**Background**

A firm leases out small-parts assembly cells. In each cell, compact air-driven rotary tables flip and index parts. Cells come back after every hire, are retooled and reset by other hands, and go out again. The firm needs 3,000 tables a year.

**Goals**

- Swing 180°. Each end can be adjusted by 5° either way from outside with hand tools, and the angle can be read on the unit.
- Give 0.7 N·m at 0.5 MPa.
- Turn 90° in 0.07 to 0.3 s, at up to 1,290°/s.
- Carry 50 N across the axis at the tool face (a compact 5 kg load), 60 N pushing and 30 N pulling along it.
- Stop 0.032 J at either end: 0.0023 kg·m² of table and load at 300°/s, or 0.000126 at 1,290°/s.
- Start at 0.15 MPa, run at up to 0.7 MPa and withstand 1.05 MPa.
- Accept two end-of-travel switches later, without opening the pressurised part.
- Cost no more than 70 euros to make.

**Constraints**

- Units stand side by side at 55 mm pitch. Air lines and adjusting tools reach them only from above.
- At most 115 mm long, 65 mm high above the mounting face, and 500 g.
- The axis lies 25 mm above the mounting face.
- The host fixes the unit crosswise with two M5 bolts 37 mm apart and a 4 mm pin, or endwise with M5 bolts on a 41 mm square. Endwise, the unit centres in a 48 mm bore from either side, and its rear may have to pass through that bore.
- Tooling uses four M4 screws on a 37 mm circle, a 26 mm centring spigot and a 3 mm pin.
- Air is filtered and comes through two M5 fittings. The host supplies valves and speed controls.
- Indoors, 5 to 50 °C, with dust and fine swarf.

# The design

**What the load and the stop ask**

The working loads are small. The blow at the end of each swing is not. Stopping 0.032 J on steel takes a few hundredths of a millimetre, and I estimate a peak of 1.4 kN, 0.16 kN of it the air's own push, still to be tested. That blow sizes the shaft, lever and dowels. The 0.7 N·m sizes the air chamber, and the 0.15 MPa start limits friction.

**Turning without gears**

A rack and pinion is the usual rival. With a pinion of 5 mm pitch radius, 190° takes a 16.6 mm stroke and a bore of about 21 mm. Stroke, an equal toothed length, two 6 mm piston heads and two 5 mm caps add up to 55 mm, the whole pitch between units. Stood upright, it needs 27.6 mm below an axis that has 25. A smaller pinion shortens it, but rack and pinion must still be cut and they bring backlash.

A vane drives the table directly, and the cost aim favours it. Two vanes would double the torque, but each would then have less than 180° to move in. One vane it is, with a fixed stopper between the two ports.

**A chamber that passes through a 48 mm hole**

The rear of the unit may have to pass through the host's 48 mm bore. Working outward, I set the chamber radius at 14 mm, a sealing spigot at 15.8, M3 screws at 18.2 and the outside at 21.

With a 13 mm hub, each millimetre of length gives (14² − 6.5²)/2 = 77 mm³ per radian. Allowing 15% for running friction, 0.7 N·m at 0.5 MPa needs 1.65 cm³ per radian, which a 22 mm length would give. But from rest, the friction that a 0.14 MPa start implies would leave that chamber only about 0.6 N·m. So it is 30 mm long and gives 2.29 cm³ per radian after the tapered ends. That is 1.14 N·m ideal, 0.97 N·m in motion and 0.82 N·m from rest, even if friction grows in step with the length.

The chamber is bored 8 mm deep into the front body and 22 mm into the rear one. At 1.05 MPa the spigot area gives 820 N, or 275 N on each of three M3 screws: 55 MPa.

**Friction below 0.15 MPa**

At 0.15 MPa the vane makes only 0.34 N·m. The seals are soft nitrile of 60 Shore A in grease, with lips 0.6 mm wide on the vane. I estimate a start at 0.14 MPa, which leaves 0.023 N·m.

That rules out plain bushes. With 50 N at the tool face, a 20 mm bush would carry 64 N, and at a friction of 0.1 it would take 0.064 N·m.

Both ends of the chamber taper at 20°, and the seals with them, so the rubber enters each half without being shaved.

**A blow that goes straight to steel**

Letting the vane hit the stopper would save parts, but the angle would be fixed and resin would take the blow. Instead a steel lever on the shaft carries a lug that meets two hardened M6 bolts, 20 mm apart. The swing is adjusted on the top face, where tools can reach. Ten degrees takes 1.75 turns. Each bolt has 13.8 mm of thread in the aluminium and stands at most 8.5 mm above the block.

The lever is C45. Its lug is hardened past the root, where I estimate 445 MPa, about 0.83 of the endurance limit.

The table's inertia reaches the lever through two 3 mm dowels. The shaft is a one-piece 420 forging, because a separate vane would add a joint inside the pressure space. The rear bearing's 355 N acts 50.5 mm from the lever's mouth. On a 10 mm shaft that is 17.9 N·m over 98 mm³, or 183 MPa. Doubled for fretting in the lever, that is 0.65 of the hardened steel's endurance limit.

A bar and two M2.5 screws clamp a flat on the shaft into the lever.

**Two unlike bearings**

A 6804 sits round the lever's hub and locates the rotor both ways. Pushing loads go to a shoulder in the body, and pulling loads to four flanged button screws. The table clamps the inner ring through a 1 mm collar.

A 696 behind the chamber is pressed and bonded into the rear body and floats on the shaft, so heat and tolerances can't load the pair against each other. The span is 63 mm. The blow acts 16 mm from the front bearing, which gives the 355 N at the rear.

At 50 °C the aluminium seat opens by about 0.005 mm of its 0.008 mm interference.

**Switches that may never be fitted**

The sides of the block are mounting faces, so switches go behind, where the length allows it. Two magnets on the shaft's tail, 45° either side of the vane, turn inside a closed moulded cover. A single one in line with the vane would point sideways at both ends of travel, and the holders' screws would face the next unit. Two holders clamp through a 3.3 mm slot round that cover and can be set at any angle. Nothing there is under pressure. The unit has no internal cables. Air passes from each M5 port through a 0.8 mm orifice into its own side of the chamber.

**Making 3,000 a year**

The front body starts as a 6061 extrusion. A die casting would need a die and the same boring afterwards, and its pores could leak. Steel is out on mass: about 60 cm³ would weigh 470 g, against 160 g in aluminium.

The rear body and table are turned from bar. The covers, holders, stopper and magnet lever are moulded in PBT-GF30, with draft on the deeper walls. The covers' round walls are 1.8 mm thick. Bearings, O-rings, scraper, pins and nearly all screws are standard items.

**Building it and opening it again**

1. The front seal, back-up ring and scraper go in from the table's end.
2. Vane shaft, stopper and rear body follow from behind.
3. The lever goes on with its bearing and a slack retainer. The button screws, collar and table come next.
4. The retainer is tightened through two holes in the top face, which a rubber cap then closes.
5. Stop bolts, magnet lever, covers and holders finish the unit.

The retainer screws face their holes at one angle only, 63.5° clockwise of mid-stroke. A fitter must know that. The vane's rubber is bonded on, so a worn seal means a new shaft.

**Against the brief**

- Swing: met, 170 to 190°. The scale covers 104° each side of its middle.
- Torque: met by calculation, 0.97 N·m in motion. From rest it is (0.5 − 0.14) MPa × 2.29 cm³ = 0.82 N·m, which leaves room for error in my friction estimate; to be tested.
- Speed: to be tested. At 1,290°/s the vane pushes about 52 cm³/s out through a 0.8 mm orifice, which I estimate passes up to 80. Loads need the host's exhaust throttles.
- Table loads: met for forces at the tool face, which put 64 N on the front bearing. With the blow's 1,400 × 47/63 = 1,044 N, that is about half of a 6804's static rating of some 2.3 kN. Along the axis it may take a quarter of that rating, far more than 60 N. The centre of a real 5 kg load lies further out and tilts the table; to be tested. Its radius of gyration must stay below about 21 mm, or the stops are overloaded even at 300°/s. In solid steel that is a bar about 60 mm across and 220 mm long. A stubbier 5 kg needs shock absorbers on the host, which the buyer has yet to agree to.
- Stop energy: to be tested. The lug's root is the weakest point.
- Start at 0.15 MPa: to be tested, estimated at 0.14.
- Proof pressure: the screws meet it, with 55 MPa where even A2-50 stainless yields at 210. Each must be tightened past 275 N to keep the joint shut. The scraper's press fit, which holds 46 N from the front O-ring, is to be tested.
- Switches: met for fitting and access. Holders and magnets are in place outside the pressure space, and each end is sensed 45° from the top. A driver at that angle passes 55 × cos 45° = 39 mm from the next unit's axis, and that unit reaches only 21.5 mm, so switches can be set on a mounted unit. Each magnet stays at least 80° from the other's switch. Sensing through the cover is to be tested.
- Size: met, 110 mm long, 50 wide and 58.5 high.
- Mass: met by estimate. I budgeted 383 g and the pieces add up to about 465 g, to be weighed.
- Host and tooling interfaces: met, with one limit. The two threaded corner holes are tapped from the front only, so a host plate at the rear gets two M5 bolts, through the plain holes. Whether two are enough is a question for the buyer; if not, the other two holes must be tapped from the rear as well. The endwise and crosswise holes cross each other, so through bolts can't be used both ways at once.
- Temperature: the rear bearing's nominal fit holds at 50 °C, but the loosest pair that an N6 seat allows does not. So the outer ring is bonded in with retaining compound. Starting at 5 °C, with stiffer grease and rubber, is to be tested.
- Dust: to be tested. The scraper guards the chamber, but the front bearing lies ahead of it and swarf can reach it through the table's holes. So that bearing has non-contact seals, which hardly drag.
- Cost: not costed. The direct vane drive, extruded body, moulded covers and standard bearings serve it. Parts and assembly must be priced against the 70 euros before release.

There is no brake. With the air off, only friction holds the table. An off-centre load can then swing down on a hand, so the label on top of the rear body warns fitters to let it down or prop it before they reach in. With the rear through the host's bore, the host's plate hides that label from the table's side, so the host must repeat the warning there.

**Loose without air, untried at the stops**

With the air off, a printed warning is all that guards a fitter's hand. That isn't enough: the table needs a locking pin or the host a guard, and the buyer's choice is still open. Release waits for that choice, for the costing and for the tests named above, the blow on the lug's root first among them.

design.py (build123d, millimetres) builds the pieces and their assembly, and ends with product, the parts list, where each made piece names the folder of its shop programs. Its other words: bodies: what moves as one, the first standing still; joins: how the copies of a body hold; joints: a tree, each at 0 in the pose drawn; after: joints that move first; holds_by: the pair that keeps a setting, or hand, or load; stops: copies that meet at the end of a range; order: each copy with the way it comes from, and how far; show: about six seconds of the product at work; stands: false if it is held, hung or bolted down; mounted: what a wall, door or bench holds; in_place: wound, tied or threaded where it sits; carries: the load of its use; yearly: how many are made in a year; spec: the ratings, loads, sizes and flows of such a product; drives: what moves each axis; tools: tool points with their payload. Part 1 of 2:

FILE: design.py
"""Pneumatic rotary table, size 7: one vane, 180 degrees of swing, with a switch unit."""

from collections import namedtuple
from math import cos, radians, sin, sqrt, tan

from build123d import *


# Pieces on the main axis are built about Z, which points from the table to the switch unit; X points to the port face.
# Names that end in _AT are stations along that axis from the block's front face. Turned outlines are (radius, z).

Drilling = namedtuple("Drilling", "d depth mouth thread thread_depth", defaults=(0, 0))
DRILL_POINT = 140
EDGE = 0.3
DRAFT = 1
LEAST_DRAFT = 0.6

# Swing: angles run clockwise from the port face, seen from the table
SWING = 180
END_TRIM = 5  # end B is backed out and end A screwed in by this much
TABLE_ANGLE = 63.5  # from mid-stroke
VANE_ANGLE = 180 + TABLE_ANGLE
END_A = SWING / 2 - END_TRIM - TABLE_ANGLE
END_B = END_A - SWING
WIDEST_A = END_A + 2 * END_TRIM

# Ratings: each stop takes 0.032 J, so the speed at which the table arrives limits the inertia of table and load
STOP_JOULES = 0.032
SLOWEST = 300  # degrees a second
FASTEST = 1290

# Chamber: 2.29 cm3 a radian, so 1.14 N m at 0.5 MPa before friction. A length of 22 would leave only 0.6 N m from rest
CHAMBER_R = 14
CHAMBER_LENGTH = 30
CHAMBER_AT = 22.5
HUB_R = 6.5
# Both ends of the chamber taper, and the seals with them, so that they enter each half 0.5 inside its mouth and ramp up
TAPER_ANGLE = 20
TAPER_LENGTH = 2
CHAMBER_END_R = CHAMBER_R - TAPER_LENGTH * tan(radians(TAPER_ANGLE))
# The mouths' lead-ins meet in the seals' track, and are so shallow that the rubber follows them
MOUTH_ANGLE = 10
MOUTH_LENGTH = 0.5
MOUTH_R = CHAMBER_R + MOUTH_LENGTH * tan(radians(MOUTH_ANGLE))

# Shaft seals: the front O-ring lies in an open counterbore that the backup ring closes.
# The rear one lies in a closed groove, so that the body carries its thrust and the bearing behind it none
JOURNAL_R = 5
SHAFT_HOLE_R = 5.1
SHAFT_CORD = 1.5
GLAND_R = 6.25
GLAND_WIDTH = 2
GLAND_LAND = 1
BACKUP_THICKNESS = 1
BACKUP_OUTER_R = 7.35
BACKUP_INNER_R = 5.2
BACKUP_SEAT_R = 7.45
SCRAPER_R = 8  # H8 seat of a metal-cased wiper 10 x 16 x 3/4.5
SCRAPER_WIDTH = 3
SCRAPER_LIP = 1.5
SCRAPER_PRESS = 0.04  # on the radius

# Bearings: the 6804 locates the rotor; the 696 is pressed into the rear body and floats on the shaft
Bearing = namedtuple("Bearing", "bore_r split_r outer_r width")
FRONT_BEARING = Bearing(10, 11.9, 16, 7)
REAR_BEARING = Bearing(3, 4.45, 7.5, 5)
FRONT_BEARING_AT = -7.5
REAR_GLAND_AT = CHAMBER_AT + CHAMBER_LENGTH + GLAND_LAND
REAR_BEARING_AT = REAR_GLAND_AT + GLAND_WIDTH + GLAND_LAND
END_FLOAT = 0.3  # on each side of the 696's inner ring
# Each button head bridges from the 6804's outer ring to a ledge at the ring's mean width, so that its screw pulls straight
BUTTON_LEDGE_AT = FRONT_BEARING_AT + 0.04
BUTTON_FLOOR_AT = FRONT_BEARING_AT + 0.3
PRESS = 0.003  # on the radius: bearing seat k5, dowels m6
ALLOY_PRESS = 0.004  # on the radius: bearing seat N6 in aluminium
SLIDE = 0.005  # on the radius: shaft g6, bearing seat H6
SLIP = 0.02  # on the radius
MOULDED_PLAY = 0.1  # on the radius
RUBBER_GRIP = 0.2  # on the radius
RING_GAP = 0.2

# Front body
BLOCK = 50
HALF = BLOCK / 2
BLOCK_LENGTH = 30.5
BLOCK_CHAMFER = 2.2
RELIEF_WIDTH = 27
RELIEF_DEPTH = 0.9
REGISTER_R = 24
REGISTER_AT = -4.5
NOSE_R = 23
NOSE_AT = -9
JOINT_AT = 33.5
BUTTON_ROOM_R = 22.1
BUTTON_LEDGE_R = 20.8
BUTTON_CIRCLE_R = 18.3
BUTTON_HOLE = Drilling(2.5, 8.5, 3.2, 3, 7)
BUTTON_ANGLE = 45
LEVER_ROOM_R = 15
FRONT_GLAND_AT = CHAMBER_AT - GLAND_LAND - GLAND_WIDTH
FRONT_BACKUP_AT = FRONT_GLAND_AT - BACKUP_THICKNESS
LEVER_FLOOR_AT = FRONT_BACKUP_AT - SCRAPER_WIDTH
CORNER_PITCH = 41
CORNER_HOLE = Drilling(5.5, BLOCK_LENGTH + 0.5, 6.1)  # for M5 bolts
CORNER_THREAD = Drilling(4.2, BLOCK_LENGTH + 0.5, 5.4, 5, 10)
CROSS_AT = 19.5
CROSS_PITCH = 37
CROSS_HOLE = Drilling(5.3, HALF + 0.5, 6.1)  # for M5 bolts, drilled from both sides
LOCATOR_AT = 6.5
LOCATOR_HOLE = Drilling(4, 5, 4.5)  # for an ISO 2338 pin of 4
KEY_AT = 3.7
KEY_PITCH = 13.5
KEY_HOLE = Drilling(4, 13.5, 4.3)
BOLT_AT = 12
BOLT_PITCH = 20
BOLT_HOLE = Drilling(5, 23, 6.4, 6, 21)
PORT_AT = 25.5
PORT_PITCH = 11.5
PORT = Drilling(4.2, 7.5, 5.2, 5, 6)  # M5 x 0.8 air port, threaded from the face that the fitting's gasket seals on
AIRWAY = Drilling(2.5, 10.5, 2.5)
ORIFICE = Drilling(0.8, 13, 0.8)  # a fixed throttle: on an open valve the bare table arrives with about 0.01 J

# Rear body
REAR_R = 21
REAR_LENGTH = 25
REAR_FLOOR = CHAMBER_AT + CHAMBER_LENGTH - JOINT_AT
REAR_GLAND = REAR_GLAND_AT - JOINT_AT
REAR_SHOULDER = REAR_BEARING_AT - JOINT_AT
BEARING_BOSS_R = 12.7  # it centres the main cover
BEARING_BOSS_END = REAR_BEARING_AT + REAR_BEARING.width - JOINT_AT
SPIGOT_R = 15.8
SPIGOT_LENGTH = 3
SPIGOT_NECK_R = 15
SPIGOT_NECK_LENGTH = 1.4
JOINT_GAP = 0.1  # the flange stands clear, so that the screws shut the spigot's tip on its seat
BODY_CORD = 1
SCREW_CIRCLE_R = 18.2
NOTCH_WIDTH = 7.2
NOTCH_DEPTH = 4.8
NOTCH_FLOOR = REAR_LENGTH - NOTCH_DEPTH
TAB_ANGLE = 60
BODY_SCREW_HOLE = Drilling(3.4, NOTCH_FLOOR + 0.5, 3.8)
BODY_SCREW_THREAD = Drilling(2.5, 10, 3, 3, 9)
COVER_SCREW_THREAD = Drilling(2.5, 8.5, 3.3, 3, 7)

# Table, from its tool face
TABLE_AT = -22
TABLE_R = 23
TABLE_REGISTER = 4.5
SCALE_R = 22.8
TABLE_THICKNESS = 12.5
TABLE_HUB_R = 13
TABLE_LENGTH = 13.5
CENTRING_R = 13
CENTRING_DEPTH = 3
WELL_R = 11.5
WELL_DEPTH = 7
PILOT_FLOOR = 11.5
TOOL_CIRCLE_R = 18.5
TOOL_THREAD = Drilling(3.3, 10, 4.4, 4, 8)
TOOL_THREAD_ANGLE = 45
ACCESS_HOLE = Drilling(6.4, TABLE_LENGTH, 6.8)
SLOT_ANGLE = 112.5
SLOT_WIDTH = 3
SLOT_LENGTH = 5
SLOT_DEPTH = 3.5
TABLE_SCREW_PITCH = 9
TABLE_SCREW_HOLE = Drilling(4.5, 5, 4.5)
DOWEL_D = 3  # two of them carry the 13 N m of a stop
DOWEL_LENGTH = 8
DOWEL_PROUD = 2.5
DOWEL_PLACES = ((7, 0), (0, 7))  # on the lever; they let the table go on one way only
DOWEL_SEAT = Drilling(DOWEL_D, 6.3, 3.3)
DOWEL_SOCKET = Drilling(DOWEL_D + 0.05, 3.1, 3.3)
TICK_STEP = 2
TICKS_A_SIDE = 52
TICKS_A_LONG = 5
TICK_SHORT = 2.2
TICK_LONG = 3
TICK_ANGLE = 60
TICK_DEPTH = 0.25

# Stop lever, from its bearing shoulder, with the lug toward X
LEVER_AT = FRONT_BEARING_AT + FRONT_BEARING.width
NOSE_GAP = 0.3  # the table stands on the collar alone, so that its screws clamp the bearing's inner ring
LEVER_NOSE = TABLE_AT + PILOT_FLOOR + NOSE_GAP - LEVER_AT
LEVER_R = 14
LEVER_SHOULDER_R = 11.75
LEVER_SHOULDER = 1.5
LEVER_BACK = 9
LUG_TOP = 15
LUG_WIDTH = 5
LUG_INNER = 6.5
LUG_ROOT = 1
LEVER_BORE_R = 3
SHAFT_SEAT = Drilling(2 * JOURNAL_R, 10.3, 2 * (JOURNAL_R + EDGE))
CLAMP_ANGLE = 360 - VANE_ANGLE  # from lug and vane: the retainer faces the key holes at the angle at which the rotor goes in
CLAMP_FACE = 4.25
CLAMP_SLOT_WIDTH = 6.2
CLAMP_SLOT_ROOT = 0.5
CLAMP_THREAD = Drilling(2.05, 5, 2.7, 2.5, 4.2)
LEVER_THREAD = Drilling(3.3, 7.4, 4.4, 4, 6.3)
RETAINER_LENGTH = 19.5
RETAINER_WIDTH = 6
RETAINER_THICKNESS = 4.5
RETAINER_EDGE = 0.5
RETAINER_HOLE_D = 2.9
COLLAR_WIDTH = FRONT_BEARING_AT - TABLE_AT - TABLE_LENGTH
COLLAR_BORE_R = 10.05

# Adjustment bolts and their nuts
BOLT_D = 6
BOLT_LEAD = 1
BOLT_LENGTH = 30
BOLT_TIP_R = 2.4
BOLT_CROWN_R = 18  # meets the lug 1.7 or more inside its edges at every setting, with 2.2 GPa on 50 HRC
BOLT_CHAMFER = 0.5
BOLT_KEY = 3
BOLT_SOCKET_DEPTH = 3.3
NUT_FLATS = 8
NUT_HEIGHT = 4
NUT_CORNER_R = NUT_FLATS / sqrt(3)
NUT_FACE_R = 3.8
NUT_CHAMFER = 0.8
NUT_TURNS = (10, 30)

# Vane shaft, from the chamber's front wall, with the vane toward X.
# A stroke of 0.032 J at 0.7 MPa strikes the bolt with up to 1.4 kN, 355 N of it on the 696, and the two ends bend the nose by turns with 183 MPa.
# Doubled for fretting in the lever, that is 0.65 of the hardened forging's endurance limit
NOSE_FLAT = 4.5
NOSE_TIP_R = 4.1  # the nose's cone opens the seals and lifts the slack retainer
NOSE_CONE = 1.6
TAIL_FLAT = 2.5
SHAFT_FRONT = -24
FRONT_FLAT_END = KEY_AT + CLAMP_SLOT_WIDTH / 2 - CHAMBER_AT
FLAT_RUN_OUT = 2
SHAFT_SHOULDER = REAR_BEARING_AT - END_FLOAT - CHAMBER_AT
SHOULDER_R = 4.6
SHOULDER_CONE = 0.8
SHOULDER_ROOT = 0.2
SHAFT_SEAT_END = REAR_BEARING_AT + REAR_BEARING.width - CHAMBER_AT
SHAFT_TAIL_R = 2.95
REAR_FLAT_START = 41
SHAFT_REAR = 50.5
VANE_THICKNESS = 6
VANE_TIP = 12
VANE_ROOT = 6
RUBBER = 1
RUBBER_WIDTH = 4.6
RUBBER_GAP = 0.2
LIP_WIDTH = 0.6
LIP_SQUEEZE = 0.3  # 13%; a higher lip drags, and folds at 0.7 MPa
END_SQUEEZE = 0.22  # 18%

# Stopper and its seal, from the chamber's middle
STOPPER_GAP = 0.1
STOPPER_INNER_R = HUB_R + 2 * STOPPER_GAP
STOPPER_FLANK = ((4.5, 2), (13, 7.8))
STOPPER_SEAT_WIDTH = 6.6
STOPPER_WIDTH = 12.4
STOPPER_FOOT_R = 13
STOPPER_PIN_D = 3
STOPPER_PIN_LENGTH = 40
STOPPER_PIN_OFFSET = (HUB_R + CHAMBER_R) / 2
STOPPER_PIN_SEAT = Drilling(STOPPER_PIN_D, 5.5, 3.3)
# The stopper is reamed like the socket and bears on the whole pin: its 158 N give 225 MPa there, by turns, so the pin is hardened, and 85 in the seat at most
STOPPER_PIN_SOCKET = Drilling(STOPPER_PIN_D + SLIP, 5.5, 3.4)
STOPPER_CORE_D = 2.5
SEAL_ROOM = 1.2
SEAL_SQUEEZE = 0.3  # 20% at the middle, 11% where the groove's draft ends
SEAL_LEAD = 0.4
SEAL_WIDTH = 1.3
SEAL_GROOVE = 2
SEAL_EYE_R = 2.3

# Films, whose print isn't drawn: the label closes the upper notch of the rear body, and the direction label lies on the boss, round the index.
# The label warns: "Air off: load can swing down. Let it down or prop it before you reach in."
LABEL_THICKNESS = 0.15
LABEL_WIDTH = 15
LABEL_ARC = 94
DIRECTION_LABEL_WIDTH = 4
DIRECTION_LABEL_ARC = 87
INDEX_WINDOW = 2.5

# Cap and port plugs
CAP_LENGTH = 18
CAP_WIDTH = 6.8
CAP_CORNER = 2
CAP_THICKNESS = 1.2
CAP_PEG_LENGTH = 3
PLUG_R = 3.2
PLUG_FLANGE = 0.8
PLUG_TAB_REACH = 5.5
PLUG_TAB_WIDTH = 2.2
PLUG_HOLLOW_R = 1.3
PLUG_TURNS = (50, -80)
PLUG_RIBS = 8
PLUG_RIB_R = 2.54
PLUG_RIB_WIDTH = 0.8
PLUG_LEAD = 1.5
PLUG_LENGTH = 3

# Main cover, from the rear body's end
COVER_AT = JOINT_AT + REAR_LENGTH
COVER_WALL = 1.8
M3_CLEARANCE = 3.4
FLANGE_R = 21.5
FLANGE_HEIGHT = 4.8
FLANGE_BLEND = 0.8
TAB_WIDTH = 6.8
SCREW_BAY_WIDTH = 8.2
SCREW_BAY_FLOOR = 1.5
BARREL_R = 14.5
BARREL_INNER_R = BARREL_R - COVER_WALL
BARREL_END = 20.5
SKIRT = 2.7
BULKHEAD = BARREL_END - SKIRT
POST_PITCH = 8
POST_R = 2.3
POST_SOCKET = 0.8
POST_PILOT_D = 1.75
POST_PILOT_DEPTH = 6.5

# End cover, from the edge of its skirt
CLAMP_SLOT = 3.3
END_COVER_AT = COVER_AT + BARREL_END + CLAMP_SLOT
END_PLATE = 2.3
END_PLATE_R = 15.1
END_WELL_R = 2.4
END_BOSS_R = 3.7
END_SCREW_SEAT = 3.1
POST_SEAT = 1.4
SERRATIONS = 72
SERRATION_R = 15
SERRATION_FLANK = 50
SERRATION_HEIGHT = 0.5
SERRATION_WIDTH = 1.1
SERRATION_LENGTH = 1.5

# Switch holder, about its clamp screw, with X away from the main axis
HOLDER_AT = END_COVER_AT - CLAMP_SLOT / 2
HOLDER_ANGLES = (-45, 45)  # over the magnets at the nominal ends of the swing
HOLDER_FRONT = -17
HOLDER_STEP = -10.5
HOLDER_REAR = 7.2
HOLDER_END_WALL = 1.6
HOLDER_CROWN = 21
HOLDER_SHOULDER = (20.3, 5)
HOLDER_WAIST = (18.2, 6.1)
HOLDER_FOOT = (13.9, 3.8)
HOLDER_EAVES = 17.6
HOLDER_DECK = 19.5
HOLDER_SEAT = 16.3
HOLDER_WELL_R = 3
HOLDER_BLEND = 0.3
HOLDER_RIB_OFFSET = 3
HOLDER_RIB_WIDTH = 1
HOLDER_RIB_HEIGHT = 0.4
HOLDER_SCREW_D = 2.5
HOLDER_HOLE_R = 1.4
SWITCH_SCREW_OFFSET = -14.3
SWITCH_PILOT_R = POST_PILOT_D / 2
CLAMP_BLOCK_WIDTH = 7
CLAMP_BLOCK_LENGTH = 8
CLAMP_BLOCK_BASE = 8.3

# Magnet lever, from the rear body's end
MAGNET_HUB_R = 6
MAGNET_NOSE_R = 4.3
MAGNET_NOSE_START = BEARING_BOSS_END - REAR_LENGTH + END_FLOAT
MAGNET_HUB_START = CHAMBER_AT + REAR_FLAT_START - COVER_AT
MAGNET_ARM_START = 10.5
MAGNET_LEVER_END = 15
MAGNET_OFFSET = 8.8
MAGNET_ANGLES = (-45, 45)  # from the vane, so that each end is sensed near the top
MAGNET_ARM_WIDTH = 6.4
MAGNET_D = 4
MAGNET_HEIGHT = 3
SET_SCREW_D = 3
SET_SCREW_HEIGHT = 11
SET_SCREW_LENGTH = 6
SET_SCREW_BOSS = 9
SET_SCREW_CORE = 2.2

# Turned outlines, each from its open end inward
FRONT_BOSS = [(NOSE_R - EDGE, NOSE_AT), (NOSE_R, NOSE_AT + EDGE), (NOSE_R, REGISTER_AT), (REGISTER_R - EDGE, REGISTER_AT),
              (REGISTER_R, REGISTER_AT + EDGE), (REGISTER_R, 0)]
REAR_BOSS = [(REGISTER_R - EDGE, JOINT_AT), (REGISTER_R, JOINT_AT - EDGE), (REGISTER_R, BLOCK_LENGTH)]
LEVER_ROOM = [(BUTTON_ROOM_R, NOSE_AT), (BUTTON_ROOM_R, BUTTON_LEDGE_AT), (BUTTON_LEDGE_R, BUTTON_LEDGE_AT), (BUTTON_LEDGE_R - EDGE, BUTTON_FLOOR_AT),
              (FRONT_BEARING.outer_r + EDGE, BUTTON_FLOOR_AT), (FRONT_BEARING.outer_r + SLIDE, BUTTON_FLOOR_AT + EDGE),
              (FRONT_BEARING.outer_r + SLIDE, LEVER_AT), (LEVER_ROOM_R, LEVER_AT), (LEVER_ROOM_R, LEVER_FLOOR_AT)]
FRONT_SEATS = [(SCRAPER_R + EDGE, LEVER_FLOOR_AT), (SCRAPER_R, LEVER_FLOOR_AT + 2 * EDGE), (SCRAPER_R, FRONT_BACKUP_AT), (BACKUP_SEAT_R, FRONT_BACKUP_AT),
               (BACKUP_SEAT_R, FRONT_GLAND_AT), (GLAND_R + EDGE / 2, FRONT_GLAND_AT), (GLAND_R, FRONT_GLAND_AT + EDGE), (GLAND_R, FRONT_GLAND_AT + GLAND_WIDTH)]
FRONT_CHAMBER = [(SPIGOT_R + EDGE, JOINT_AT), (SPIGOT_R, JOINT_AT - 2 * EDGE), (SPIGOT_R, JOINT_AT - SPIGOT_LENGTH), (MOUTH_R, JOINT_AT - SPIGOT_LENGTH),
                 (CHAMBER_R, JOINT_AT - SPIGOT_LENGTH - MOUTH_LENGTH), (CHAMBER_R, CHAMBER_AT + TAPER_LENGTH), (CHAMBER_END_R, CHAMBER_AT)]
FRONT_SHAFT_HOLE = [(SHAFT_HOLE_R + EDGE, CHAMBER_AT), (SHAFT_HOLE_R, CHAMBER_AT - EDGE), (SHAFT_HOLE_R, CHAMBER_AT - GLAND_LAND)]
SPIGOT = [(SPIGOT_NECK_R - EDGE / 2, -SPIGOT_LENGTH), (SPIGOT_NECK_R, EDGE - SPIGOT_LENGTH), (SPIGOT_NECK_R, SPIGOT_NECK_LENGTH - SPIGOT_LENGTH),
          (SPIGOT_R - SLIP, SPIGOT_NECK_LENGTH - SPIGOT_LENGTH), (SPIGOT_R - SLIP, JOINT_GAP), (REAR_R - EDGE, JOINT_GAP), (REAR_R, JOINT_GAP + EDGE)]
REAR_END = [(BEARING_BOSS_R - EDGE, BEARING_BOSS_END), (BEARING_BOSS_R, BEARING_BOSS_END - EDGE), (BEARING_BOSS_R, REAR_LENGTH),
            (REAR_R - EDGE, REAR_LENGTH), (REAR_R, REAR_LENGTH - EDGE)]
REAR_CHAMBER = [(MOUTH_R, -SPIGOT_LENGTH), (CHAMBER_R, MOUTH_LENGTH - SPIGOT_LENGTH), (CHAMBER_R, REAR_FLOOR - TAPER_LENGTH), (CHAMBER_END_R, REAR_FLOOR)]
REAR_SEATS = [(REAR_BEARING.outer_r + EDGE, BEARING_BOSS_END), (REAR_BEARING.outer_r - ALLOY_PRESS, BEARING_BOSS_END - EDGE),
              (REAR_BEARING.outer_r - ALLOY_PRESS, REAR_SHOULDER), (SHAFT_HOLE_R + EDGE, REAR_SHOULDER),
              (SHAFT_HOLE_R, REAR_SHOULDER - EDGE), (SHAFT_HOLE_R, REAR_GLAND + GLAND_WIDTH)]
REAR_GROOVE = [(GLAND_R, REAR_GLAND + GLAND_WIDTH), (GLAND_R, REAR_GLAND)]
REAR_SHAFT_HOLE = [(SHAFT_HOLE_R + EDGE, REAR_FLOOR), (SHAFT_HOLE_R, REAR_FLOOR + EDGE), (SHAFT_HOLE_R, REAR_GLAND)]
TABLE_RIM = [(TABLE_R - EDGE, 0), (TABLE_R, EDGE), (TABLE_R, TABLE_REGISTER)]
TABLE_BACK = [(TABLE_HUB_R, TABLE_LENGTH), (TABLE_HUB_R, TABLE_THICKNESS), (SCALE_R, TABLE_THICKNESS), (SCALE_R, TABLE_REGISTER + TABLE_R - SCALE_R)]
TABLE_WELL = [(CENTRING_R + EDGE, 0), (CENTRING_R, EDGE), (CENTRING_R, CENTRING_DEPTH), (WELL_R + EDGE, CENTRING_DEPTH),
              (WELL_R, CENTRING_DEPTH + EDGE), (WELL_R, WELL_DEPTH)]
TABLE_PILOT = [(FRONT_BEARING.bore_r + EDGE, TABLE_LENGTH), (FRONT_BEARING.bore_r, TABLE_LENGTH - EDGE), (FRONT_BEARING.bore_r, PILOT_FLOOR)]
LEVER_HUB = [(FRONT_BEARING.bore_r - EDGE, LEVER_NOSE), (FRONT_BEARING.bore_r - SLIP, LEVER_NOSE + EDGE),
             (FRONT_BEARING.bore_r - SLIP, -FRONT_BEARING.width - EDGE), (FRONT_BEARING.bore_r + PRESS, -FRONT_BEARING.width),
             (FRONT_BEARING.bore_r + PRESS, 0)]
LEVER_DISC = [(LEVER_SHOULDER_R, 0), (LEVER_SHOULDER_R, LEVER_SHOULDER), (LEVER_R, LEVER_SHOULDER), (LEVER_R, LUG_TOP)]
SHAFT_NOSE = [(NOSE_TIP_R, SHAFT_FRONT), (JOURNAL_R - SLIDE, SHAFT_FRONT + NOSE_CONE), (JOURNAL_R - SLIDE, RUBBER - EDGE), (JOURNAL_R + EDGE, RUBBER)]
SHAFT_TAIL = [(SHAFT_TAIL_R - EDGE, SHAFT_REAR), (SHAFT_TAIL_R, SHAFT_REAR - EDGE), (SHAFT_TAIL_R, SHAFT_SEAT_END + EDGE),
              (REAR_BEARING.bore_r - SLIDE, SHAFT_SEAT_END), (REAR_BEARING.bore_r - SLIDE, SHAFT_SHOULDER + SHOULDER_ROOT),
              (REAR_BEARING.bore_r + SHOULDER_ROOT, SHAFT_SHOULDER), (SHOULDER_R, SHAFT_SHOULDER), (JOURNAL_R - SLIDE, SHAFT_SHOULDER - SHOULDER_CONE),
              (JOURNAL_R - SLIDE, CHAMBER_LENGTH - RUBBER + EDGE), (JOURNAL_R + EDGE, CHAMBER_LENGTH - RUBBER)]
NUT_BEVEL = [(NUT_FACE_R, 0), (NUT_CORNER_R + 0.1, NUT_CHAMFER)]
NUT_MOUTH = [(BOLT_D / 2 + EDGE / 2, 0), (BOLT_D / 2, EDGE / 2)]


def polar(radius, angle):
    return radius * cos(radians(angle)), radius * sin(radians(angle))


def lean(height, angle=LEAST_DRAFT):
    """How far a drafted wall leans over its height."""
    return height * tan(radians(angle))


def half_section(*points):
    """A closed outline of (radius, z) points, to be revolved about Z."""
    with BuildSketch(Plane.XZ, mode=Mode.PRIVATE) as section:
        with BuildLine():
            Polyline(*points, close=True)
        make_face()
    return section.sketch


def drilled(hole):
    """The room that a countersunk, drilled and perhaps tapped hole takes, down from z = 0."""
    r, top_r = hole.d / 2, (hole.thread or hole.d) / 2
    wall = [(hole.mouth / 2, 0)]
    if hole.mouth / 2 > top_r:
        wall.append((top_r, top_r - hole.mouth / 2))
    if hole.thread:
        wall += [(top_r, -hole.thread_depth), (r, -hole.thread_depth)]
    with BuildPart(mode=Mode.PRIVATE) as room:
        revolve(half_section((0, 0), *wall, (r, -hole.depth), (0, -hole.depth - r / tan(radians(DRILL_POINT / 2)))), Axis.Z)
    return room.part


def flank(angle, distance, z=0):
    """A plane that looks away from the axis at that angle; its y runs along the axis."""
    return Plane((*polar(distance, angle), z), x_dir=(*polar(1, angle + 90), 0), z_dir=(*polar(1, angle), 0))


def bays(width, count, start):
    """Round-ended bays that open outward from the screw circle."""
    with BuildSketch(mode=Mode.PRIVATE) as sketch:
        with PolarLocations(SCREW_CIRCLE_R + width / 2, count, start):
            SlotCenterToCenter(width, width)
    return sketch.sketch


def tick(length):
    """The vee that the engraver cuts, on a flank plane, from its origin along the axis."""
    half = lean(2 * TICK_DEPTH, TICK_ANGLE / 2)
    with BuildPart(mode=Mode.PRIVATE) as vee:
        extrude(half_section((0, -TICK_DEPTH), (half, TICK_DEPTH), (-half, TICK_DEPTH)), length, dir=(0, 1, 0))
    return vee.part


def chamber_section(radial, axial):
    """The chamber's half section about its middle, grown by so much."""
    r, straight, end = CHAMBER_R + radial, CHAMBER_LENGTH / 2 - TAPER_LENGTH, CHAMBER_LENGTH / 2 + axial
    upper = [(r, straight), (r - lean(end - straight, TAPER_ANGLE), end), (0, end)]
    return half_section(*upper, *[(x, -z) for x, z in upper[::-1]])


def block_outline():
    with BuildSketch(mode=Mode.PRIVATE) as outline:
        Rectangle(BLOCK, BLOCK)
        chamfer(outline.vertices(), BLOCK_CHAMFER)
    return outline.sketch


def block_section():
    """The extruded profile that the front body is cut from."""
    with BuildSketch(mode=Mode.PRIVATE) as section:
        add(block_outline())
        with GridLocations(0, BLOCK, 1, 2):
            Rectangle(RELIEF_WIDTH, 2 * RELIEF_DEPTH, mode=Mode.SUBTRACT)
    return section.sketch


UP = (Align.CENTER, Align.CENTER, Align.MIN)
DOWN = (Align.CENTER, Align.CENTER, Align.MAX)
PLAIN_CORNERS = [(s * CORNER_PITCH / 2, s * CORNER_PITCH / 2) for s in (1, -1)]
TAPPED_CORNERS = [(s * CORNER_PITCH / 2, -s * CORNER_PITCH / 2) for s in (1, -1)]


def make_front_body():
    with BuildPart() as body:
        extrude(block_outline(), BLOCK_LENGTH)
        chamfer(body.edges().filter_by(Plane.XY), EDGE)
        extrude(block_section(), BLOCK_LENGTH, mode=Mode.INTERSECT)
        revolve(half_section((0, NOSE_AT), *FRONT_BOSS, (0, 0)), Axis.Z)
        revolve(half_section((0, JOINT_AT), *REAR_BOSS, (0, BLOCK_LENGTH)), Axis.Z)
        # Bearing seat, lever room, the seats of scraper, backup ring and O-ring, shaft hole, and half the chamber
        revolve(half_section((0, NOSE_AT), *LEVER_ROOM, *FRONT_SEATS, *FRONT_SHAFT_HOLE[::-1], *FRONT_CHAMBER[::-1], (0, JOINT_AT)),
                Axis.Z, mode=Mode.SUBTRACT)
        # Axial mounting holes
        for corners, hole in ((PLAIN_CORNERS, CORNER_HOLE), (TAPPED_CORNERS, CORNER_THREAD)):
            with Locations(*corners):
                add(drilled(hole), rotation=(180, 0, 0), mode=Mode.SUBTRACT)
        # Crosswise mounting holes, and a pin hole in each mounting face
        for angle in (0, 90, 180, 270):
            with Locations(flank(angle, HALF, CROSS_AT)), GridLocations(CROSS_PITCH, 0, 2, 1):
                add(drilled(CROSS_HOLE), mode=Mode.SUBTRACT)
        with Locations(flank(90, HALF - RELIEF_DEPTH, LOCATOR_AT), flank(180, HALF, LOCATOR_AT), flank(270, HALF - RELIEF_DEPTH, LOCATOR_AT)):
            add(drilled(LOCATOR_HOLE), mode=Mode.SUBTRACT)
        # Port face: key holes, adjustment bolts and air ports
        for at, pitch, hole in ((KEY_AT, KEY_PITCH, KEY_HOLE), (BOLT_AT, BOLT_PITCH, BOLT_HOLE),
                                *[(PORT_AT, PORT_PITCH, passage) for passage in (PORT, AIRWAY, ORIFICE)]):
            with Locations(flank(0, HALF, at)), GridLocations(pitch, 0, 2, 1):
                add(drilled(hole), mode=Mode.SUBTRACT)
        # Button screws, body screws and the stopper's pin
        with Locations((0, 0, BUTTON_FLOOR_AT)), PolarLocations(BUTTON_CIRCLE_R, 4, BUTTON_ANGLE):
            add(drilled(BUTTON_HOLE), rotation=(180, 0, 0), mode=Mode.SUBTRACT)
        with Locations((0, 0, JOINT_AT)), PolarLocations(SCREW_CIRCLE_R, 3):
            add(drilled(BODY_SCREW_THREAD), mode=Mode.SUBTRACT)
        with Locations((STOPPER_PIN_OFFSET, 0, CHAMBER_AT)):
            add(drilled(STOPPER_PIN_SEAT), mode=Mode.SUBTRACT)
        # The index that the table's scale is read by
        with Locations(flank(0, NOSE_R, NOSE_AT)):
            add(tick(TICK_LONG), mode=Mode.SUBTRACT)
    return body.part


def make_rear_body():
    with BuildPart() as body:
        revolve(half_section(*SPIGOT, *REAR_END[::-1], *REAR_SEATS, *REAR_GROOVE, *REAR_SHAFT_HOLE[::-1], *REAR_CHAMBER[::-1]), Axis.Z)
        with BuildSketch(Plane.XY.offset(NOTCH_FLOOR)):
            add(bays(NOTCH_WIDTH, 6, 0))
        extrude(amount=NOTCH_DEPTH, mode=Mode.SUBTRACT)
        for start, hole in ((0, BODY_SCREW_HOLE), (TAB_ANGLE, COVER_SCREW_THREAD)):
            with Locations((0, 0, NOTCH_FLOOR)), PolarLocations(SCREW_CIRCLE_R, 3, start):
                add(drilled(hole), mode=Mode.SUBTRACT)
        with Locations((STOPPER_PIN_OFFSET, 0, REAR_FLOOR)):
            add(drilled(STOPPER_PIN_SOCKET), rotation=(180, 0, 0), mode=Mode.SUBTRACT)
    return body.part


def make_table():
    with BuildPart() as table:
        revolve(half_section(*TABLE_RIM, *TABLE_BACK[::-1], *TABLE_PILOT, (0, PILOT_FLOOR), (0, WELL_DEPTH), *TABLE_WELL[::-1]), Axis.Z)
        # Tool face: four M4 threads, four holes that reach the button screws, and a pin slot
        for start, hole in ((TOOL_THREAD_ANGLE, TOOL_THREAD), (0, ACCESS_HOLE)):
            with PolarLocations(TOOL_CIRCLE_R, 4, start):
                add(drilled(hole), rotation=(180, 0, 0), mode=Mode.SUBTRACT)
        with BuildSketch():
            with PolarLocations(TOOL_CIRCLE_R, 1, SLOT_ANGLE):
                SlotOverall(SLOT_LENGTH, SLOT_WIDTH)
        extrude(amount=SLOT_DEPTH, mode=Mode.SUBTRACT)
        with Locations((0, 0, PILOT_FLOOR)):
            with GridLocations(TABLE_SCREW_PITCH, TABLE_SCREW_PITCH, 2, 2):
                add(drilled(TABLE_SCREW_HOLE), mode=Mode.SUBTRACT)
            with Locations(*[(-x, -y) for x, y in DOWEL_PLACES]):
                add(drilled(DOWEL_SOCKET), mode=Mode.SUBTRACT)
        # Scale
        marks = range(-TICKS_A_SIDE, TICKS_A_SIDE + 1)
        for length, long in ((TICK_SHORT, False), (TICK_LONG, True)):
            with Locations(*[flank(k * TICK_STEP, SCALE_R, TABLE_THICKNESS) for k in marks if (k % TICKS_A_LONG == 0) == long]):
                add(tick(-length), mode=Mode.SUBTRACT)
    return table.part


def vane_section():
    with BuildSketch(mode=Mode.PRIVATE) as section:
        Circle(HUB_R)
        Rectangle(VANE_TIP, VANE_THICKNESS, align=(Align.MIN, Align.CENTER))
        fillet(section.vertices().filter_by_position(Axis.X, HUB_R / 2, HUB_R), VANE_ROOT)
    return section.sketch


def make_vane_shaft():
    with BuildPart() as shaft:
        revolve(half_section((0, SHAFT_FRONT), *SHAFT_NOSE, *SHAFT_TAIL[::-1], (0, SHAFT_REAR)), Axis.Z)
        extrude(Pos(0, 0, RUBBER) * vane_section(), CHAMBER_LENGTH - 2 * RUBBER)
        # The retainer's flat runs out in a radius; the magnet lever stops on the square end of its own
        with BuildSketch(flank(CLAMP_ANGLE - 90, 0)):
            with Locations((NOSE_FLAT, FRONT_FLAT_END + FLAT_RUN_OUT)):
                RectangleRounded(2 * JOURNAL_R, -SHAFT_FRONT, FLAT_RUN_OUT, align=(Align.MIN, Align.MAX))
        extrude(amount=JOURNAL_R, both=True, mode=Mode.SUBTRACT)
        with BuildSketch(flank(180, TAIL_FLAT, REAR_FLAT_START)):
            Rectangle(2 * JOURNAL_R, SHAFT_REAR - REAR_FLAT_START, align=(Align.CENTER, Align.MIN))
        extrude(amount=JOURNAL_R, mode=Mode.SUBTRACT)
    return shaft.part


def vane_blade(width, radial, axial):
    """A slice of the grown chamber, along the vane."""
    with BuildPart(mode=Mode.PRIVATE) as blade:
        Box(2 * CHAMBER_R, width, 2 * CHAMBER_LENGTH, align=(Align.MIN, Align.CENTER, Align.CENTER))
        revolve(Rot(0, 0, 180) * chamber_section(radial, axial), Axis.Z, mode=Mode.INTERSECT)
    return blade.part


def make_vane_seal():
    shaft = make_vane_shaft()
    with BuildPart() as seal:
        # A band round the vane's three edges, and on it the lip that wipes the chamber
        with Locations((0, 0, CHAMBER_LENGTH / 2)):
            add(vane_blade(RUBBER_WIDTH, -RUBBER_GAP, -RUBBER_GAP))
            add(vane_blade(LIP_WIDTH, LIP_SQUEEZE, END_SQUEEZE))
        # A ring on each end of the hub, with a lip round its edge
        for z, way in ((RUBBER, -1), (CHAMBER_LENGTH - RUBBER, 1)):
            with BuildSketch(Plane.XY.offset(z)):
                Circle(HUB_R)
            extrude(amount=way * (RUBBER - RUBBER_GAP))
            with BuildSketch(Plane.XY.offset(z)):
                Circle(HUB_R)
                Circle(HUB_R - LIP_WIDTH, mode=Mode.SUBTRACT)
            extrude(amount=way * (RUBBER + END_SQUEEZE))
        add(shaft, mode=Mode.SUBTRACT)
    return seal.part


def stopper_moulding():
    (x0, y0), (x1, y1) = STOPPER_FLANK
    with BuildPart() as stopper:
        with BuildSketch():
            # The feet stand clear of the bore, so that air gets from each port into its side of the chamber
            Polygon((x0, -y0), (x1, -y1), (x1, y1), (x0, y0), align=None)
            Circle(STOPPER_FOOT_R, mode=Mode.INTERSECT)
            Rectangle(2 * CHAMBER_R, STOPPER_WIDTH, mode=Mode.INTERSECT)
            with Locations((STOPPER_PIN_OFFSET, 0)):
                Rectangle(CHAMBER_R, STOPPER_SEAT_WIDTH, align=(Align.MIN, Align.CENTER))
            Circle(CHAMBER_R - STOPPER_GAP, mode=Mode.INTERSECT)
            Circle(STOPPER_INNER_R, mode=Mode.SUBTRACT)
            with Locations((HUB_R, 0), (CHAMBER_R, 0)):
                Rectangle(2 * SEAL_ROOM, SEAL_GROOVE, mode=Mode.SUBTRACT)
            with Locations((STOPPER_PIN_OFFSET, 0)):
                Circle(STOPPER_CORE_D / 2, mode=Mode.SUBTRACT)
        extrude(amount=CHAMBER_LENGTH / 2 - STOPPER_GAP)
        draft([face for face in stopper.faces() if abs(face.normal_at().Z) < 0.5], Plane.XY, LEAST_DRAFT)
        with BuildSketch(Plane.XY.offset(CHAMBER_LENGTH / 2)):
            with Locations((STOPPER_PIN_OFFSET, 0)):
                Rectangle(CHAMBER_R, SEAL_GROOVE + 2 * lean(CHAMBER_LENGTH))
                Circle(SEAL_EYE_R + (SEAL_GROOVE - SEAL_WIDTH) / 2)
        extrude(amount=-SEAL_ROOM, mode=Mode.SUBTRACT)
        mirror(about=Plane.XY)
        revolve(chamber_section(-STOPPER_GAP / 2, 0), Axis.Z, mode=Mode.INTERSECT)
    return stopper.part


def make_stopper():
    moulding = stopper_moulding()
    with BuildPart() as stopper:
        add(moulding)
        with Locations((STOPPER_PIN_OFFSET, 0)):
            Hole(STOPPER_PIN_SOCKET.d / 2)
    return stopper.part


def make_stopper_seal():
    with BuildPart() as seal:
        extrude(chamber_section(SEAL_SQUEEZE, SEAL_SQUEEZE), SEAL_WIDTH / 2, both=True)
        with BuildSketch(Plane.XZ):
            Rectangle(2 * (HUB_R - SEAL_SQUEEZE), 2 * CHAMBER_LENGTH)
            with Locations((STOPPER_PIN_OFFSET, 0)):
                Rectangle(CHAMBER_R - HUB_R - 2 * SEAL_ROOM, CHAMBER_LENGTH - 2 * SEAL_ROOM)
        extrude(amount=SEAL_WIDTH, both=True, mode=Mode.SUBTRACT)
        # A lead-in for the hub, within what the corner is squeezed
        chamfer(seal.edges().filter_by(Axis.Y).group_by(Axis.X)[0], SEAL_LEAD)
        # An eye round each end of the pin
        for way in (1, -1):
            with BuildSketch(Plane.XY.offset(way * (CHAMBER_LENGTH / 2 - SEAL_ROOM))):
                with Locations((STOPPER_PIN_OFFSET, 0)):
                    Circle(SEAL_EYE_R)
            extrude(amount=way * (SEAL_ROOM + SEAL_SQUEEZE))
        with Locations((STOPPER_PIN_OFFSET, 0)):
            Hole(STOPPER_PIN_D / 2)
    return seal.part


def make_stop_lever():
    with BuildPart() as lever:
        with Locations((0, 0, LEVER_NOSE)):
            Cylinder(2 * LEVER_R, LEVER_BACK - LEVER_NOSE, align=UP)
        # The lug that meets the adjustment bolts
        with BuildSketch(Plane.XY.offset(LEVER_BACK)):
            with Locations((LUG_INNER, 0)):
                Rectangle(LEVER_R, LUG_WIDTH, align=(Align.MIN, Align.CENTER))
        extrude(amount=LUG_TOP - LEVER_BACK)
        fillet(lever.edges().filter_by(GeomType.LINE).filter_by_position(Axis.Z, LEVER_BACK, LEVER_BACK), LUG_ROOT)
        revolve(half_section((LEVER_BORE_R, LEVER_NOSE), *LEVER_HUB, *LEVER_DISC, (LEVER_BORE_R, LUG_TOP)), Axis.Z, mode=Mode.INTERSECT)
        with Locations((0, 0, LEVER_BACK)):
            add(drilled(SHAFT_SEAT), mode=Mode.SUBTRACT)
        # The floor of the retainer's slot lies below the shaft's flat, so that its screws squeeze the shaft; the seat's mouth stays a closed ring
        with BuildSketch(flank(CLAMP_ANGLE - 90, 0, KEY_AT - LEVER_AT)):
            with Locations((CLAMP_FACE, 0)):
                RectangleRounded(LEVER_R, CLAMP_SLOT_WIDTH, CLAMP_SLOT_ROOT, align=(Align.MIN, Align.CENTER))
        extrude(amount=LEVER_R, both=True, mode=Mode.SUBTRACT)
        with Locations(flank(CLAMP_ANGLE, CLAMP_FACE, KEY_AT - LEVER_AT)), GridLocations(KEY_PITCH, 0, 2, 1):
            add(drilled(CLAMP_THREAD), mode=Mode.SUBTRACT)
        with Locations((0, 0, LEVER_NOSE)):
            with GridLocations(TABLE_SCREW_PITCH, TABLE_SCREW_PITCH, 2, 2):
                add(drilled(LEVER_THREAD), rotation=(180, 0, 0), mode=Mode.SUBTRACT)
            with Locations(*DOWEL_PLACES):
                add(drilled(DOWEL_SEAT), rotation=(180, 0, 0), mode=Mode.SUBTRACT)
    return lever.part


def make_lever_retainer():
    with BuildPart() as retainer:
        Box(RETAINER_LENGTH, RETAINER_WIDTH, RETAINER_THICKNESS, align=UP)
        fillet(retainer.edges().filter_by(Axis.X), RETAINER_EDGE)
        with GridLocations(KEY_PITCH, 0, 2, 1):
            Hole(RETAINER_HOLE_D / 2)
    return retainer.part


def ring(inner_r, outer_r, width):
    with BuildPart() as plain:
        with BuildSketch():
            Circle(outer_r)
            Circle(inner_r, mode=Mode.SUBTRACT)
        extrude(amount=width)
    return plain.part


def make_ring_collar():
    return ring(COLLAR_BORE_R, LEVER_SHOULDER_R, COLLAR_WIDTH)


def make_backup_ring():
    return ring(BACKUP_INNER_R, BACKUP_OUTER_R, BACKUP_THICKNESS)


def make_adjustment_bolt():
    r = BOLT_D / 2
    rim = BOLT_CROWN_R - sqrt(BOLT_CROWN_R**2 - BOLT_TIP_R**2)
    with BuildPart() as bolt:
        with BuildSketch(Plane.XZ):
            with BuildLine():
                Polyline((0, 0), (0, BOLT_LENGTH), (r - BOLT_CHAMFER, BOLT_LENGTH), (r, BOLT_LENGTH - BOLT_CHAMFER), (r, rim + r - BOLT_TIP_R), (BOLT_TIP_R, rim))
                RadiusArc((BOLT_TIP_R, rim), (0, 0), BOLT_CROWN_R)
            make_face()
        revolve(axis=Axis.Z)
        with BuildSketch(Plane.XY.offset(BOLT_LENGTH)):
            RegularPolygon(BOLT_KEY / 2, 6, major_radius=False)
        extrude(amount=-BOLT_SOCKET_DEPTH, mode=Mode.SUBTRACT)
    return bolt.part


def make_lock_nut():
    lower = [*NUT_MOUTH[::-1], *NUT_BEVEL]
    with BuildPart() as nut:
        with BuildSketch():
            RegularPolygon(NUT_CORNER_R, 6)
        extrude(amount=NUT_HEIGHT)
        revolve(half_section(*lower, *[(r, NUT_HEIGHT - z) for r, z in lower[::-1]]), Axis.Z, mode=Mode.INTERSECT)
    return nut.part


def film(radius, width, arc):
    with BuildPart() as rolled:
        with BuildSketch(Plane.XZ):
            with Locations((radius, 0)):
                Rectangle(LABEL_THICKNESS, width, align=Align.MIN)
        revolve(axis=Axis.Z, revolution_arc=arc)
    return rolled.part


def make_label():
    return film(REAR_R, LABEL_WIDTH, LABEL_ARC)


def make_direction_label():
    strip = film(NOSE_R, DIRECTION_LABEL_WIDTH, DIRECTION_LABEL_ARC)
    with BuildPart() as label:
        add(strip)
        with Locations(flank(DIRECTION_LABEL_ARC / 2, NOSE_R)):
            Box(INDEX_WINDOW, 2 * TICK_LONG, INDEX_WINDOW, mode=Mode.SUBTRACT)
    return label.part


def make_cap():
    with BuildPart() as cap:
        with BuildSketch():
            RectangleRounded(CAP_LENGTH, CAP_WIDTH, CAP_CORNER)
        extrude(amount=CAP_THICKNESS)
        fillet(cap.edges().group_by(Axis.Z)[-1], CAP_THICKNESS / 2)
        with GridLocations(KEY_PITCH, 0, 2, 1):
            Cylinder(KEY_HOLE.d / 2 + RUBBER_GRIP, CAP_PEG_LENGTH, align=DOWN)
        chamfer(cap.edges().group_by(Axis.Z)[0], 2 * EDGE)
    return cap.part


def make_port_plug():
    # The crests of the port's thread bite into soft ribs
    with BuildPart() as stem:
        with BuildSketch():
            Circle(PORT.d / 2)
            with PolarLocations(PORT.d / 2, PLUG_RIBS):
                Rectangle(2 * PLUG_RIB_WIDTH, PLUG_RIB_WIDTH)
        extrude(amount=-PLUG_LENGTH)
        revolve(half_section((0, 0), (PLUG_RIB_R, 0), (PLUG_RIB_R, PLUG_LEAD - PLUG_LENGTH), (PORT.d / 2 - EDGE / 2, -PLUG_LENGTH), (0, -PLUG_LENGTH)),
                Axis.Z, mode=Mode.INTERSECT)
    with BuildPart() as plug:
        with BuildSketch():
            Circle(PLUG_R)
            with Locations((PLUG_TAB_REACH / 2, 0)):
                SlotOverall(PLUG_TAB_REACH, PLUG_TAB_WIDTH)
        extrude(amount=PLUG_FLANGE)
        add(stem.part)
        with BuildSketch(Plane.XY.offset(PLUG_FLANGE)):
            Circle(PLUG_HOLLOW_R)
        extrude(amount=-PLUG_LENGTH, taper=DRAFT, mode=Mode.SUBTRACT)
    return plug.part


def make_main_cover():
    roof = BULKHEAD - COVER_WALL
    post_top = BARREL_END + CLAMP_SLOT + POST_SEAT
    with BuildPart() as cover:
        # Flange, with a bay for each screw head
        with BuildSketch():
            Circle(FLANGE_R)
        extrude(amount=FLANGE_HEIGHT, taper=DRAFT)
        with BuildSketch(Plane.XY.offset(FLANGE_HEIGHT)):
            add(bays(SCREW_BAY_WIDTH, 3, TAB_ANGLE))
        extrude(amount=SCREW_BAY_FLOOR - FLANGE_HEIGHT, taper=DRAFT, mode=Mode.SUBTRACT)
        fillet(cover.edges().group_by(Axis.Z)[-1], FLANGE_BLEND)
        Hole(BARREL_INNER_R + lean(roof))
        # Barrel, with a bulkhead over the magnets' room and a skirt for the clamp blocks
        revolve(half_section((BARREL_INNER_R + lean(roof), 0), (BARREL_R + lean(BARREL_END), 0), (BARREL_R, BARREL_END),
                             (BARREL_INNER_R, BARREL_END), (BARREL_INNER_R, BULKHEAD), (0, BULKHEAD), (0, roof), (BARREL_INNER_R, roof)), Axis.Z)
        # The flange is cored between the bays
        with BuildSketch():
            Circle(FLANGE_R - COVER_WALL)
            with PolarLocations(SCREW_CIRCLE_R, 3, TAB_ANGLE):
                Rectangle(SCREW_CIRCLE_R, SCREW_BAY_WIDTH + 2 * COVER_WALL, mode=Mode.SUBTRACT)
        extrude(amount=FLANGE_HEIGHT - COVER_WALL, taper=DRAFT, mode=Mode.SUBTRACT)
        # Tabs that sit in the rear body's notches
        with BuildSketch():
            add(bays(TAB_WIDTH, 3, TAB_ANGLE))
            Circle(REAR_R, mode=Mode.INTERSECT)
        extrude(amount=-NOTCH_DEPTH, taper=DRAFT)
        with PolarLocations(SCREW_CIRCLE_R, 3, TAB_ANGLE):
            Hole(M3_CLEARANCE / 2)
        # Posts that carry the end cover
        with BuildSketch(Plane.XY.offset(BULKHEAD)):
            with GridLocations(0, POST_PITCH, 1, 2):
                Circle(POST_R)
        extrude(amount=post_top - BULKHEAD, taper=LEAST_DRAFT)
        with Locations((0, 0, post_top)), GridLocations(0, POST_PITCH, 1, 2):
            Hole(POST_PILOT_D / 2, POST_PILOT_DEPTH)
    return cover.part


def make_end_cover():
    with BuildPart() as tooth:
        with BuildSketch(flank(0, SERRATION_R, SKIRT + END_PLATE)):
            Trapezoid(SERRATION_WIDTH, SERRATION_HEIGHT, SERRATION_FLANK, align=(Align.CENTER, Align.MIN))
        extrude(amount=-SERRATION_LENGTH)
    with BuildPart() as cover:
        with BuildSketch():
            Circle(BARREL_R)
            Circle(BARREL_INNER_R, mode=Mode.SUBTRACT)
        extrude(amount=SKIRT)
        with BuildSketch(Plane.XY.offset(SKIRT)):
            Circle(END_PLATE_R)
        extrude(amount=END_PLATE)
        with PolarLocations(0, SERRATIONS):
            add(tooth.part)
        # A boss with sockets for the main cover's posts, and wells that sink the screw heads
        with BuildSketch(Plane.XY.offset(SKIRT)):
            SlotCenterToCenter(POST_PITCH, 2 * END_BOSS_R, rotation=90)
        extrude(amount=POST_SEAT - POST_SOCKET - SKIRT, taper=DRAFT)
        with GridLocations(0, POST_PITCH, 1, 2):
            with Locations((0, 0, POST_SEAT)):
                Cylinder(POST_R + MOULDED_PLAY, POST_SOCKET, align=DOWN, mode=Mode.SUBTRACT)
            with Locations((0, 0, END_SCREW_SEAT)):
                Cylinder(END_WELL_R, END_PLATE, align=UP, mode=Mode.SUBTRACT)
            Hole(POST_PILOT_D / 2 + EDGE)
    return cover.part

def make_switch_holder():
    sides = (HOLDER_SHOULDER, HOLDER_WAIST, HOLDER_FOOT)
    foot_x, foot_y = HOLDER_FOOT
    waist = Plane.YZ.offset(HOLDER_WAIST[0])
    rim = CLAMP_SLOT / 2 + SKIRT - EDGE
    with BuildPart() as holder:
        with BuildSketch(Plane.XY.offset(HOLDER_FRONT)):
            with BuildLine():
                outline = Polyline(*sides, *[(x, -y) for x, y in sides[::-1]])
                ThreePointArc(outline @ 1, (HOLDER_CROWN, 0), outline @ 0)
            make_face()
        extrude(amount=HOLDER_REAR - HOLDER_FRONT, dir=(0, 0, 1))
        # Seen from the side: drafted ends, and the deck for the switch's screw
        with BuildSketch(Plane.XZ):
            with BuildLine():
                Polyline(*[(x, z + way * lean(abs(x - waist.origin.X), DRAFT)) for x, z, way in (
                    (foot_x, HOLDER_FRONT, 1), (waist.origin.X, HOLDER_FRONT, 1), (HOLDER_DECK, HOLDER_FRONT, 1), (HOLDER_DECK, HOLDER_STEP, 1),
                    (FLANGE_R, HOLDER_STEP, 1), (FLANGE_R, HOLDER_REAR, -1), (waist.origin.X, HOLDER_REAR, -1), (foot_x, HOLDER_REAR, -1))], close=True)
            make_face()
        extrude(amount=BARREL_R, both=True, mode=Mode.INTERSECT)
        fillet(holder.faces().filter_by(GeomType.CYLINDER)[0].edges(), HOLDER_BLEND)
        # A pocket in each side takes a right-hand or a left-hand switch, and a rib locates it
        with BuildSketch(flank(0, foot_x, HOLDER_REAR - HOLDER_END_WALL)):
            with GridLocations(4 * foot_y, 0, 2, 1):
                Rectangle(2 * foot_y, HOLDER_REAR - HOLDER_FRONT, align=(Align.CENTER, Align.MAX))
        extrude(amount=HOLDER_EAVES - foot_x, taper=DRAFT, mode=Mode.SUBTRACT)
        with BuildSketch(flank(0, HOLDER_EAVES, HOLDER_RIB_OFFSET)):
            Rectangle(2 * (foot_y + HOLDER_RIB_HEIGHT), HOLDER_RIB_WIDTH)
        extrude(amount=BARREL_R - HOLDER_EAVES, taper=DRAFT)
        # The saddle lies on both covers and clears the serrated rim
        revolve(half_section((0, HOLDER_FRONT), (BARREL_R + lean(-HOLDER_FRONT - CLAMP_SLOT / 2), HOLDER_FRONT), (BARREL_R, -CLAMP_SLOT / 2), (BARREL_R, rim),
                             (END_PLATE_R + EDGE, rim), (END_PLATE_R + EDGE, HOLDER_REAR), (0, HOLDER_REAR)), Axis.Z, mode=Mode.SUBTRACT)
        # Cored from below between the screws
        with BuildSketch(flank(0, foot_x, (SWITCH_SCREW_OFFSET - HOLDER_WELL_R + SWITCH_PILOT_R) / 2)):
            RectangleRounded(2 * (foot_y - HOLDER_END_WALL), -SWITCH_SCREW_OFFSET - HOLDER_WELL_R - SWITCH_PILOT_R - 2 * HOLDER_END_WALL, 2 * EDGE)
        extrude(amount=HOLDER_WAIST[0] - EDGE - foot_x, taper=DRAFT, mode=Mode.SUBTRACT)
        with BuildSketch(flank(0, FLANGE_R)):
            Circle(HOLDER_WELL_R)
        extrude(amount=HOLDER_SEAT - FLANGE_R, taper=DRAFT, mode=Mode.SUBTRACT)
        with Locations(flank(0, HOLDER_SEAT)):
            Hole(HOLDER_HOLE_R)
        with Locations(flank(0, HOLDER_DECK, SWITCH_SCREW_OFFSET)):
            Hole(SWITCH_PILOT_R)
    return holder.part


def make_clamp_block():
    with BuildPart() as block:
        with BuildSketch():
            Circle(BARREL_INNER_R)
            with Locations((CLAMP_BLOCK_BASE, 0)):
                Rectangle(BARREL_INNER_R, CLAMP_BLOCK_WIDTH, align=(Align.MIN, Align.CENTER), mode=Mode.INTERSECT)
        extrude(amount=CLAMP_BLOCK_LENGTH / 2, both=True)
        with Locations(flank(0, CLAMP_BLOCK_BASE)):
            Hole(HOLDER_SCREW_D / 2)
    return block.part


def set_screw_core():
    """The tapered lead that is moulded for the set screw's tap drill."""
    with BuildPart(mode=Mode.PRIVATE) as core:
        with BuildSketch(flank(180, TAIL_FLAT + COVER_WALL, SET_SCREW_HEIGHT)):
            Circle(SET_SCREW_CORE / 2)
        extrude(amount=3 * SET_SCREW_BOSS, taper=-DRAFT)
    return core.part


def magnet_lever_moulding():
    top = Plane.XY.offset(MAGNET_LEVER_END)
    with BuildPart() as lever:
        with BuildSketch(top):
            Circle(MAGNET_HUB_R)
        extrude(amount=MAGNET_HUB_START - MAGNET_LEVER_END, taper=DRAFT)
        for angle in MAGNET_ANGLES:
            with BuildSketch(top):
                with PolarLocations(MAGNET_OFFSET / 2, 1, angle):
                    SlotCenterToCenter(MAGNET_OFFSET, MAGNET_ARM_WIDTH)
            extrude(amount=MAGNET_ARM_START - MAGNET_LEVER_END, taper=DRAFT)
        with BuildSketch(top):
            RectangleRounded(SET_SCREW_BOSS, 2 * SET_SCREW_D, 2 * EDGE, align=(Align.MAX, Align.CENTER))
        extrude(amount=2 * (SET_SCREW_HEIGHT - MAGNET_LEVER_END), taper=DRAFT)
        # The nose leads the lever onto the shaft, and stands clear of the rear bearing
        bore_r = SHAFT_TAIL_R + MOULDED_PLAY + lean(MAGNET_LEVER_END - MAGNET_HUB_START)
        revolve(half_section((bore_r + EDGE, MAGNET_NOSE_START), (MAGNET_NOSE_R, MAGNET_NOSE_START), (MAGNET_NOSE_R, MAGNET_HUB_START),
                             (bore_r + SLIP, MAGNET_HUB_START)), Axis.Z)
        add(set_screw_core(), mode=Mode.SUBTRACT)
        # The bore has its play at the narrow end, and its flat times the magnets to the vane
        with BuildSketch(top):
            Circle(SHAFT_TAIL_R + MOULDED_PLAY)
            with Locations((-TAIL_FLAT - MOULDED_PLAY, 0)):
                Rectangle(SHAFT_TAIL_R, 2 * SHAFT_TAIL_R, align=(Align.MAX, Align.CENTER), mode=Mode.SUBTRACT)
        extrude(amount=MAGNET_HUB_START - MAGNET_LEVER_END, taper=-LEAST_DRAFT, mode=Mode.SUBTRACT)
        with Locations(*[(*polar(MAGNET_OFFSET, angle), MAGNET_LEVER_END) for angle in MAGNET_ANGLES]):
            Hole(MAGNET_D / 2 + MOULDED_PLAY, MAGNET_HEIGHT)
    return lever.part


def make_magnet_lever():
    moulding = magnet_lever_moulding()
    with BuildPart() as lever:
        add(moulding)
        with Locations(flank(180, 0, SET_SCREW_HEIGHT)):
            Cylinder(SET_SCREW_D / 2, SET_SCREW_BOSS, align=UP, mode=Mode.SUBTRACT)
    return lever.part


# Standard parts

def shank(d, length):
    tip = 0.1 * d
    return half_section((0, 0), (d / 2, 0), (d / 2, tip - length), (d / 2 - tip, -length), (0, -length))


def make_cap_screw(d, length, head_d, key):
    with BuildPart() as screw:
        Cylinder(head_d / 2, d, align=UP)
        chamfer(screw.edges().group_by(Axis.Z)[-1], 0.1 * d)
        revolve(shank(d, length), Axis.Z)
        with BuildSketch(Plane.XY.offset(d)):
            RegularPolygon(key / 2, 6, major_radius=False)
        extrude(amount=-0.55 * d, mode=Mode.SUBTRACT)
    return screw.part


def make_set_screw(d, length):
    with BuildPart() as screw:
        revolve(shank(d, length), Axis.Z)
        chamfer(screw.edges().filter_by(GeomType.CIRCLE).group_by(Axis.Z)[-1], 0.08 * d)
        with BuildSketch():
            RegularPolygon(d / 4, 6, major_radius=False)
        extrude(amount=-0.55 * d, mode=Mode.SUBTRACT)
    return screw.part


def domed_head(head_d, height, rim, crown_d):
    with BuildSketch(Plane.XZ, mode=Mode.PRIVATE) as section:
        with BuildLine():
            Polyline((crown_d / 2, height), (0, height), (0, 0), (head_d / 2, 0), (head_d / 2, rim))
            RadiusArc((crown_d / 2, height), (head_d / 2, rim), head_d / 2)
        make_face()
    return section.sketch
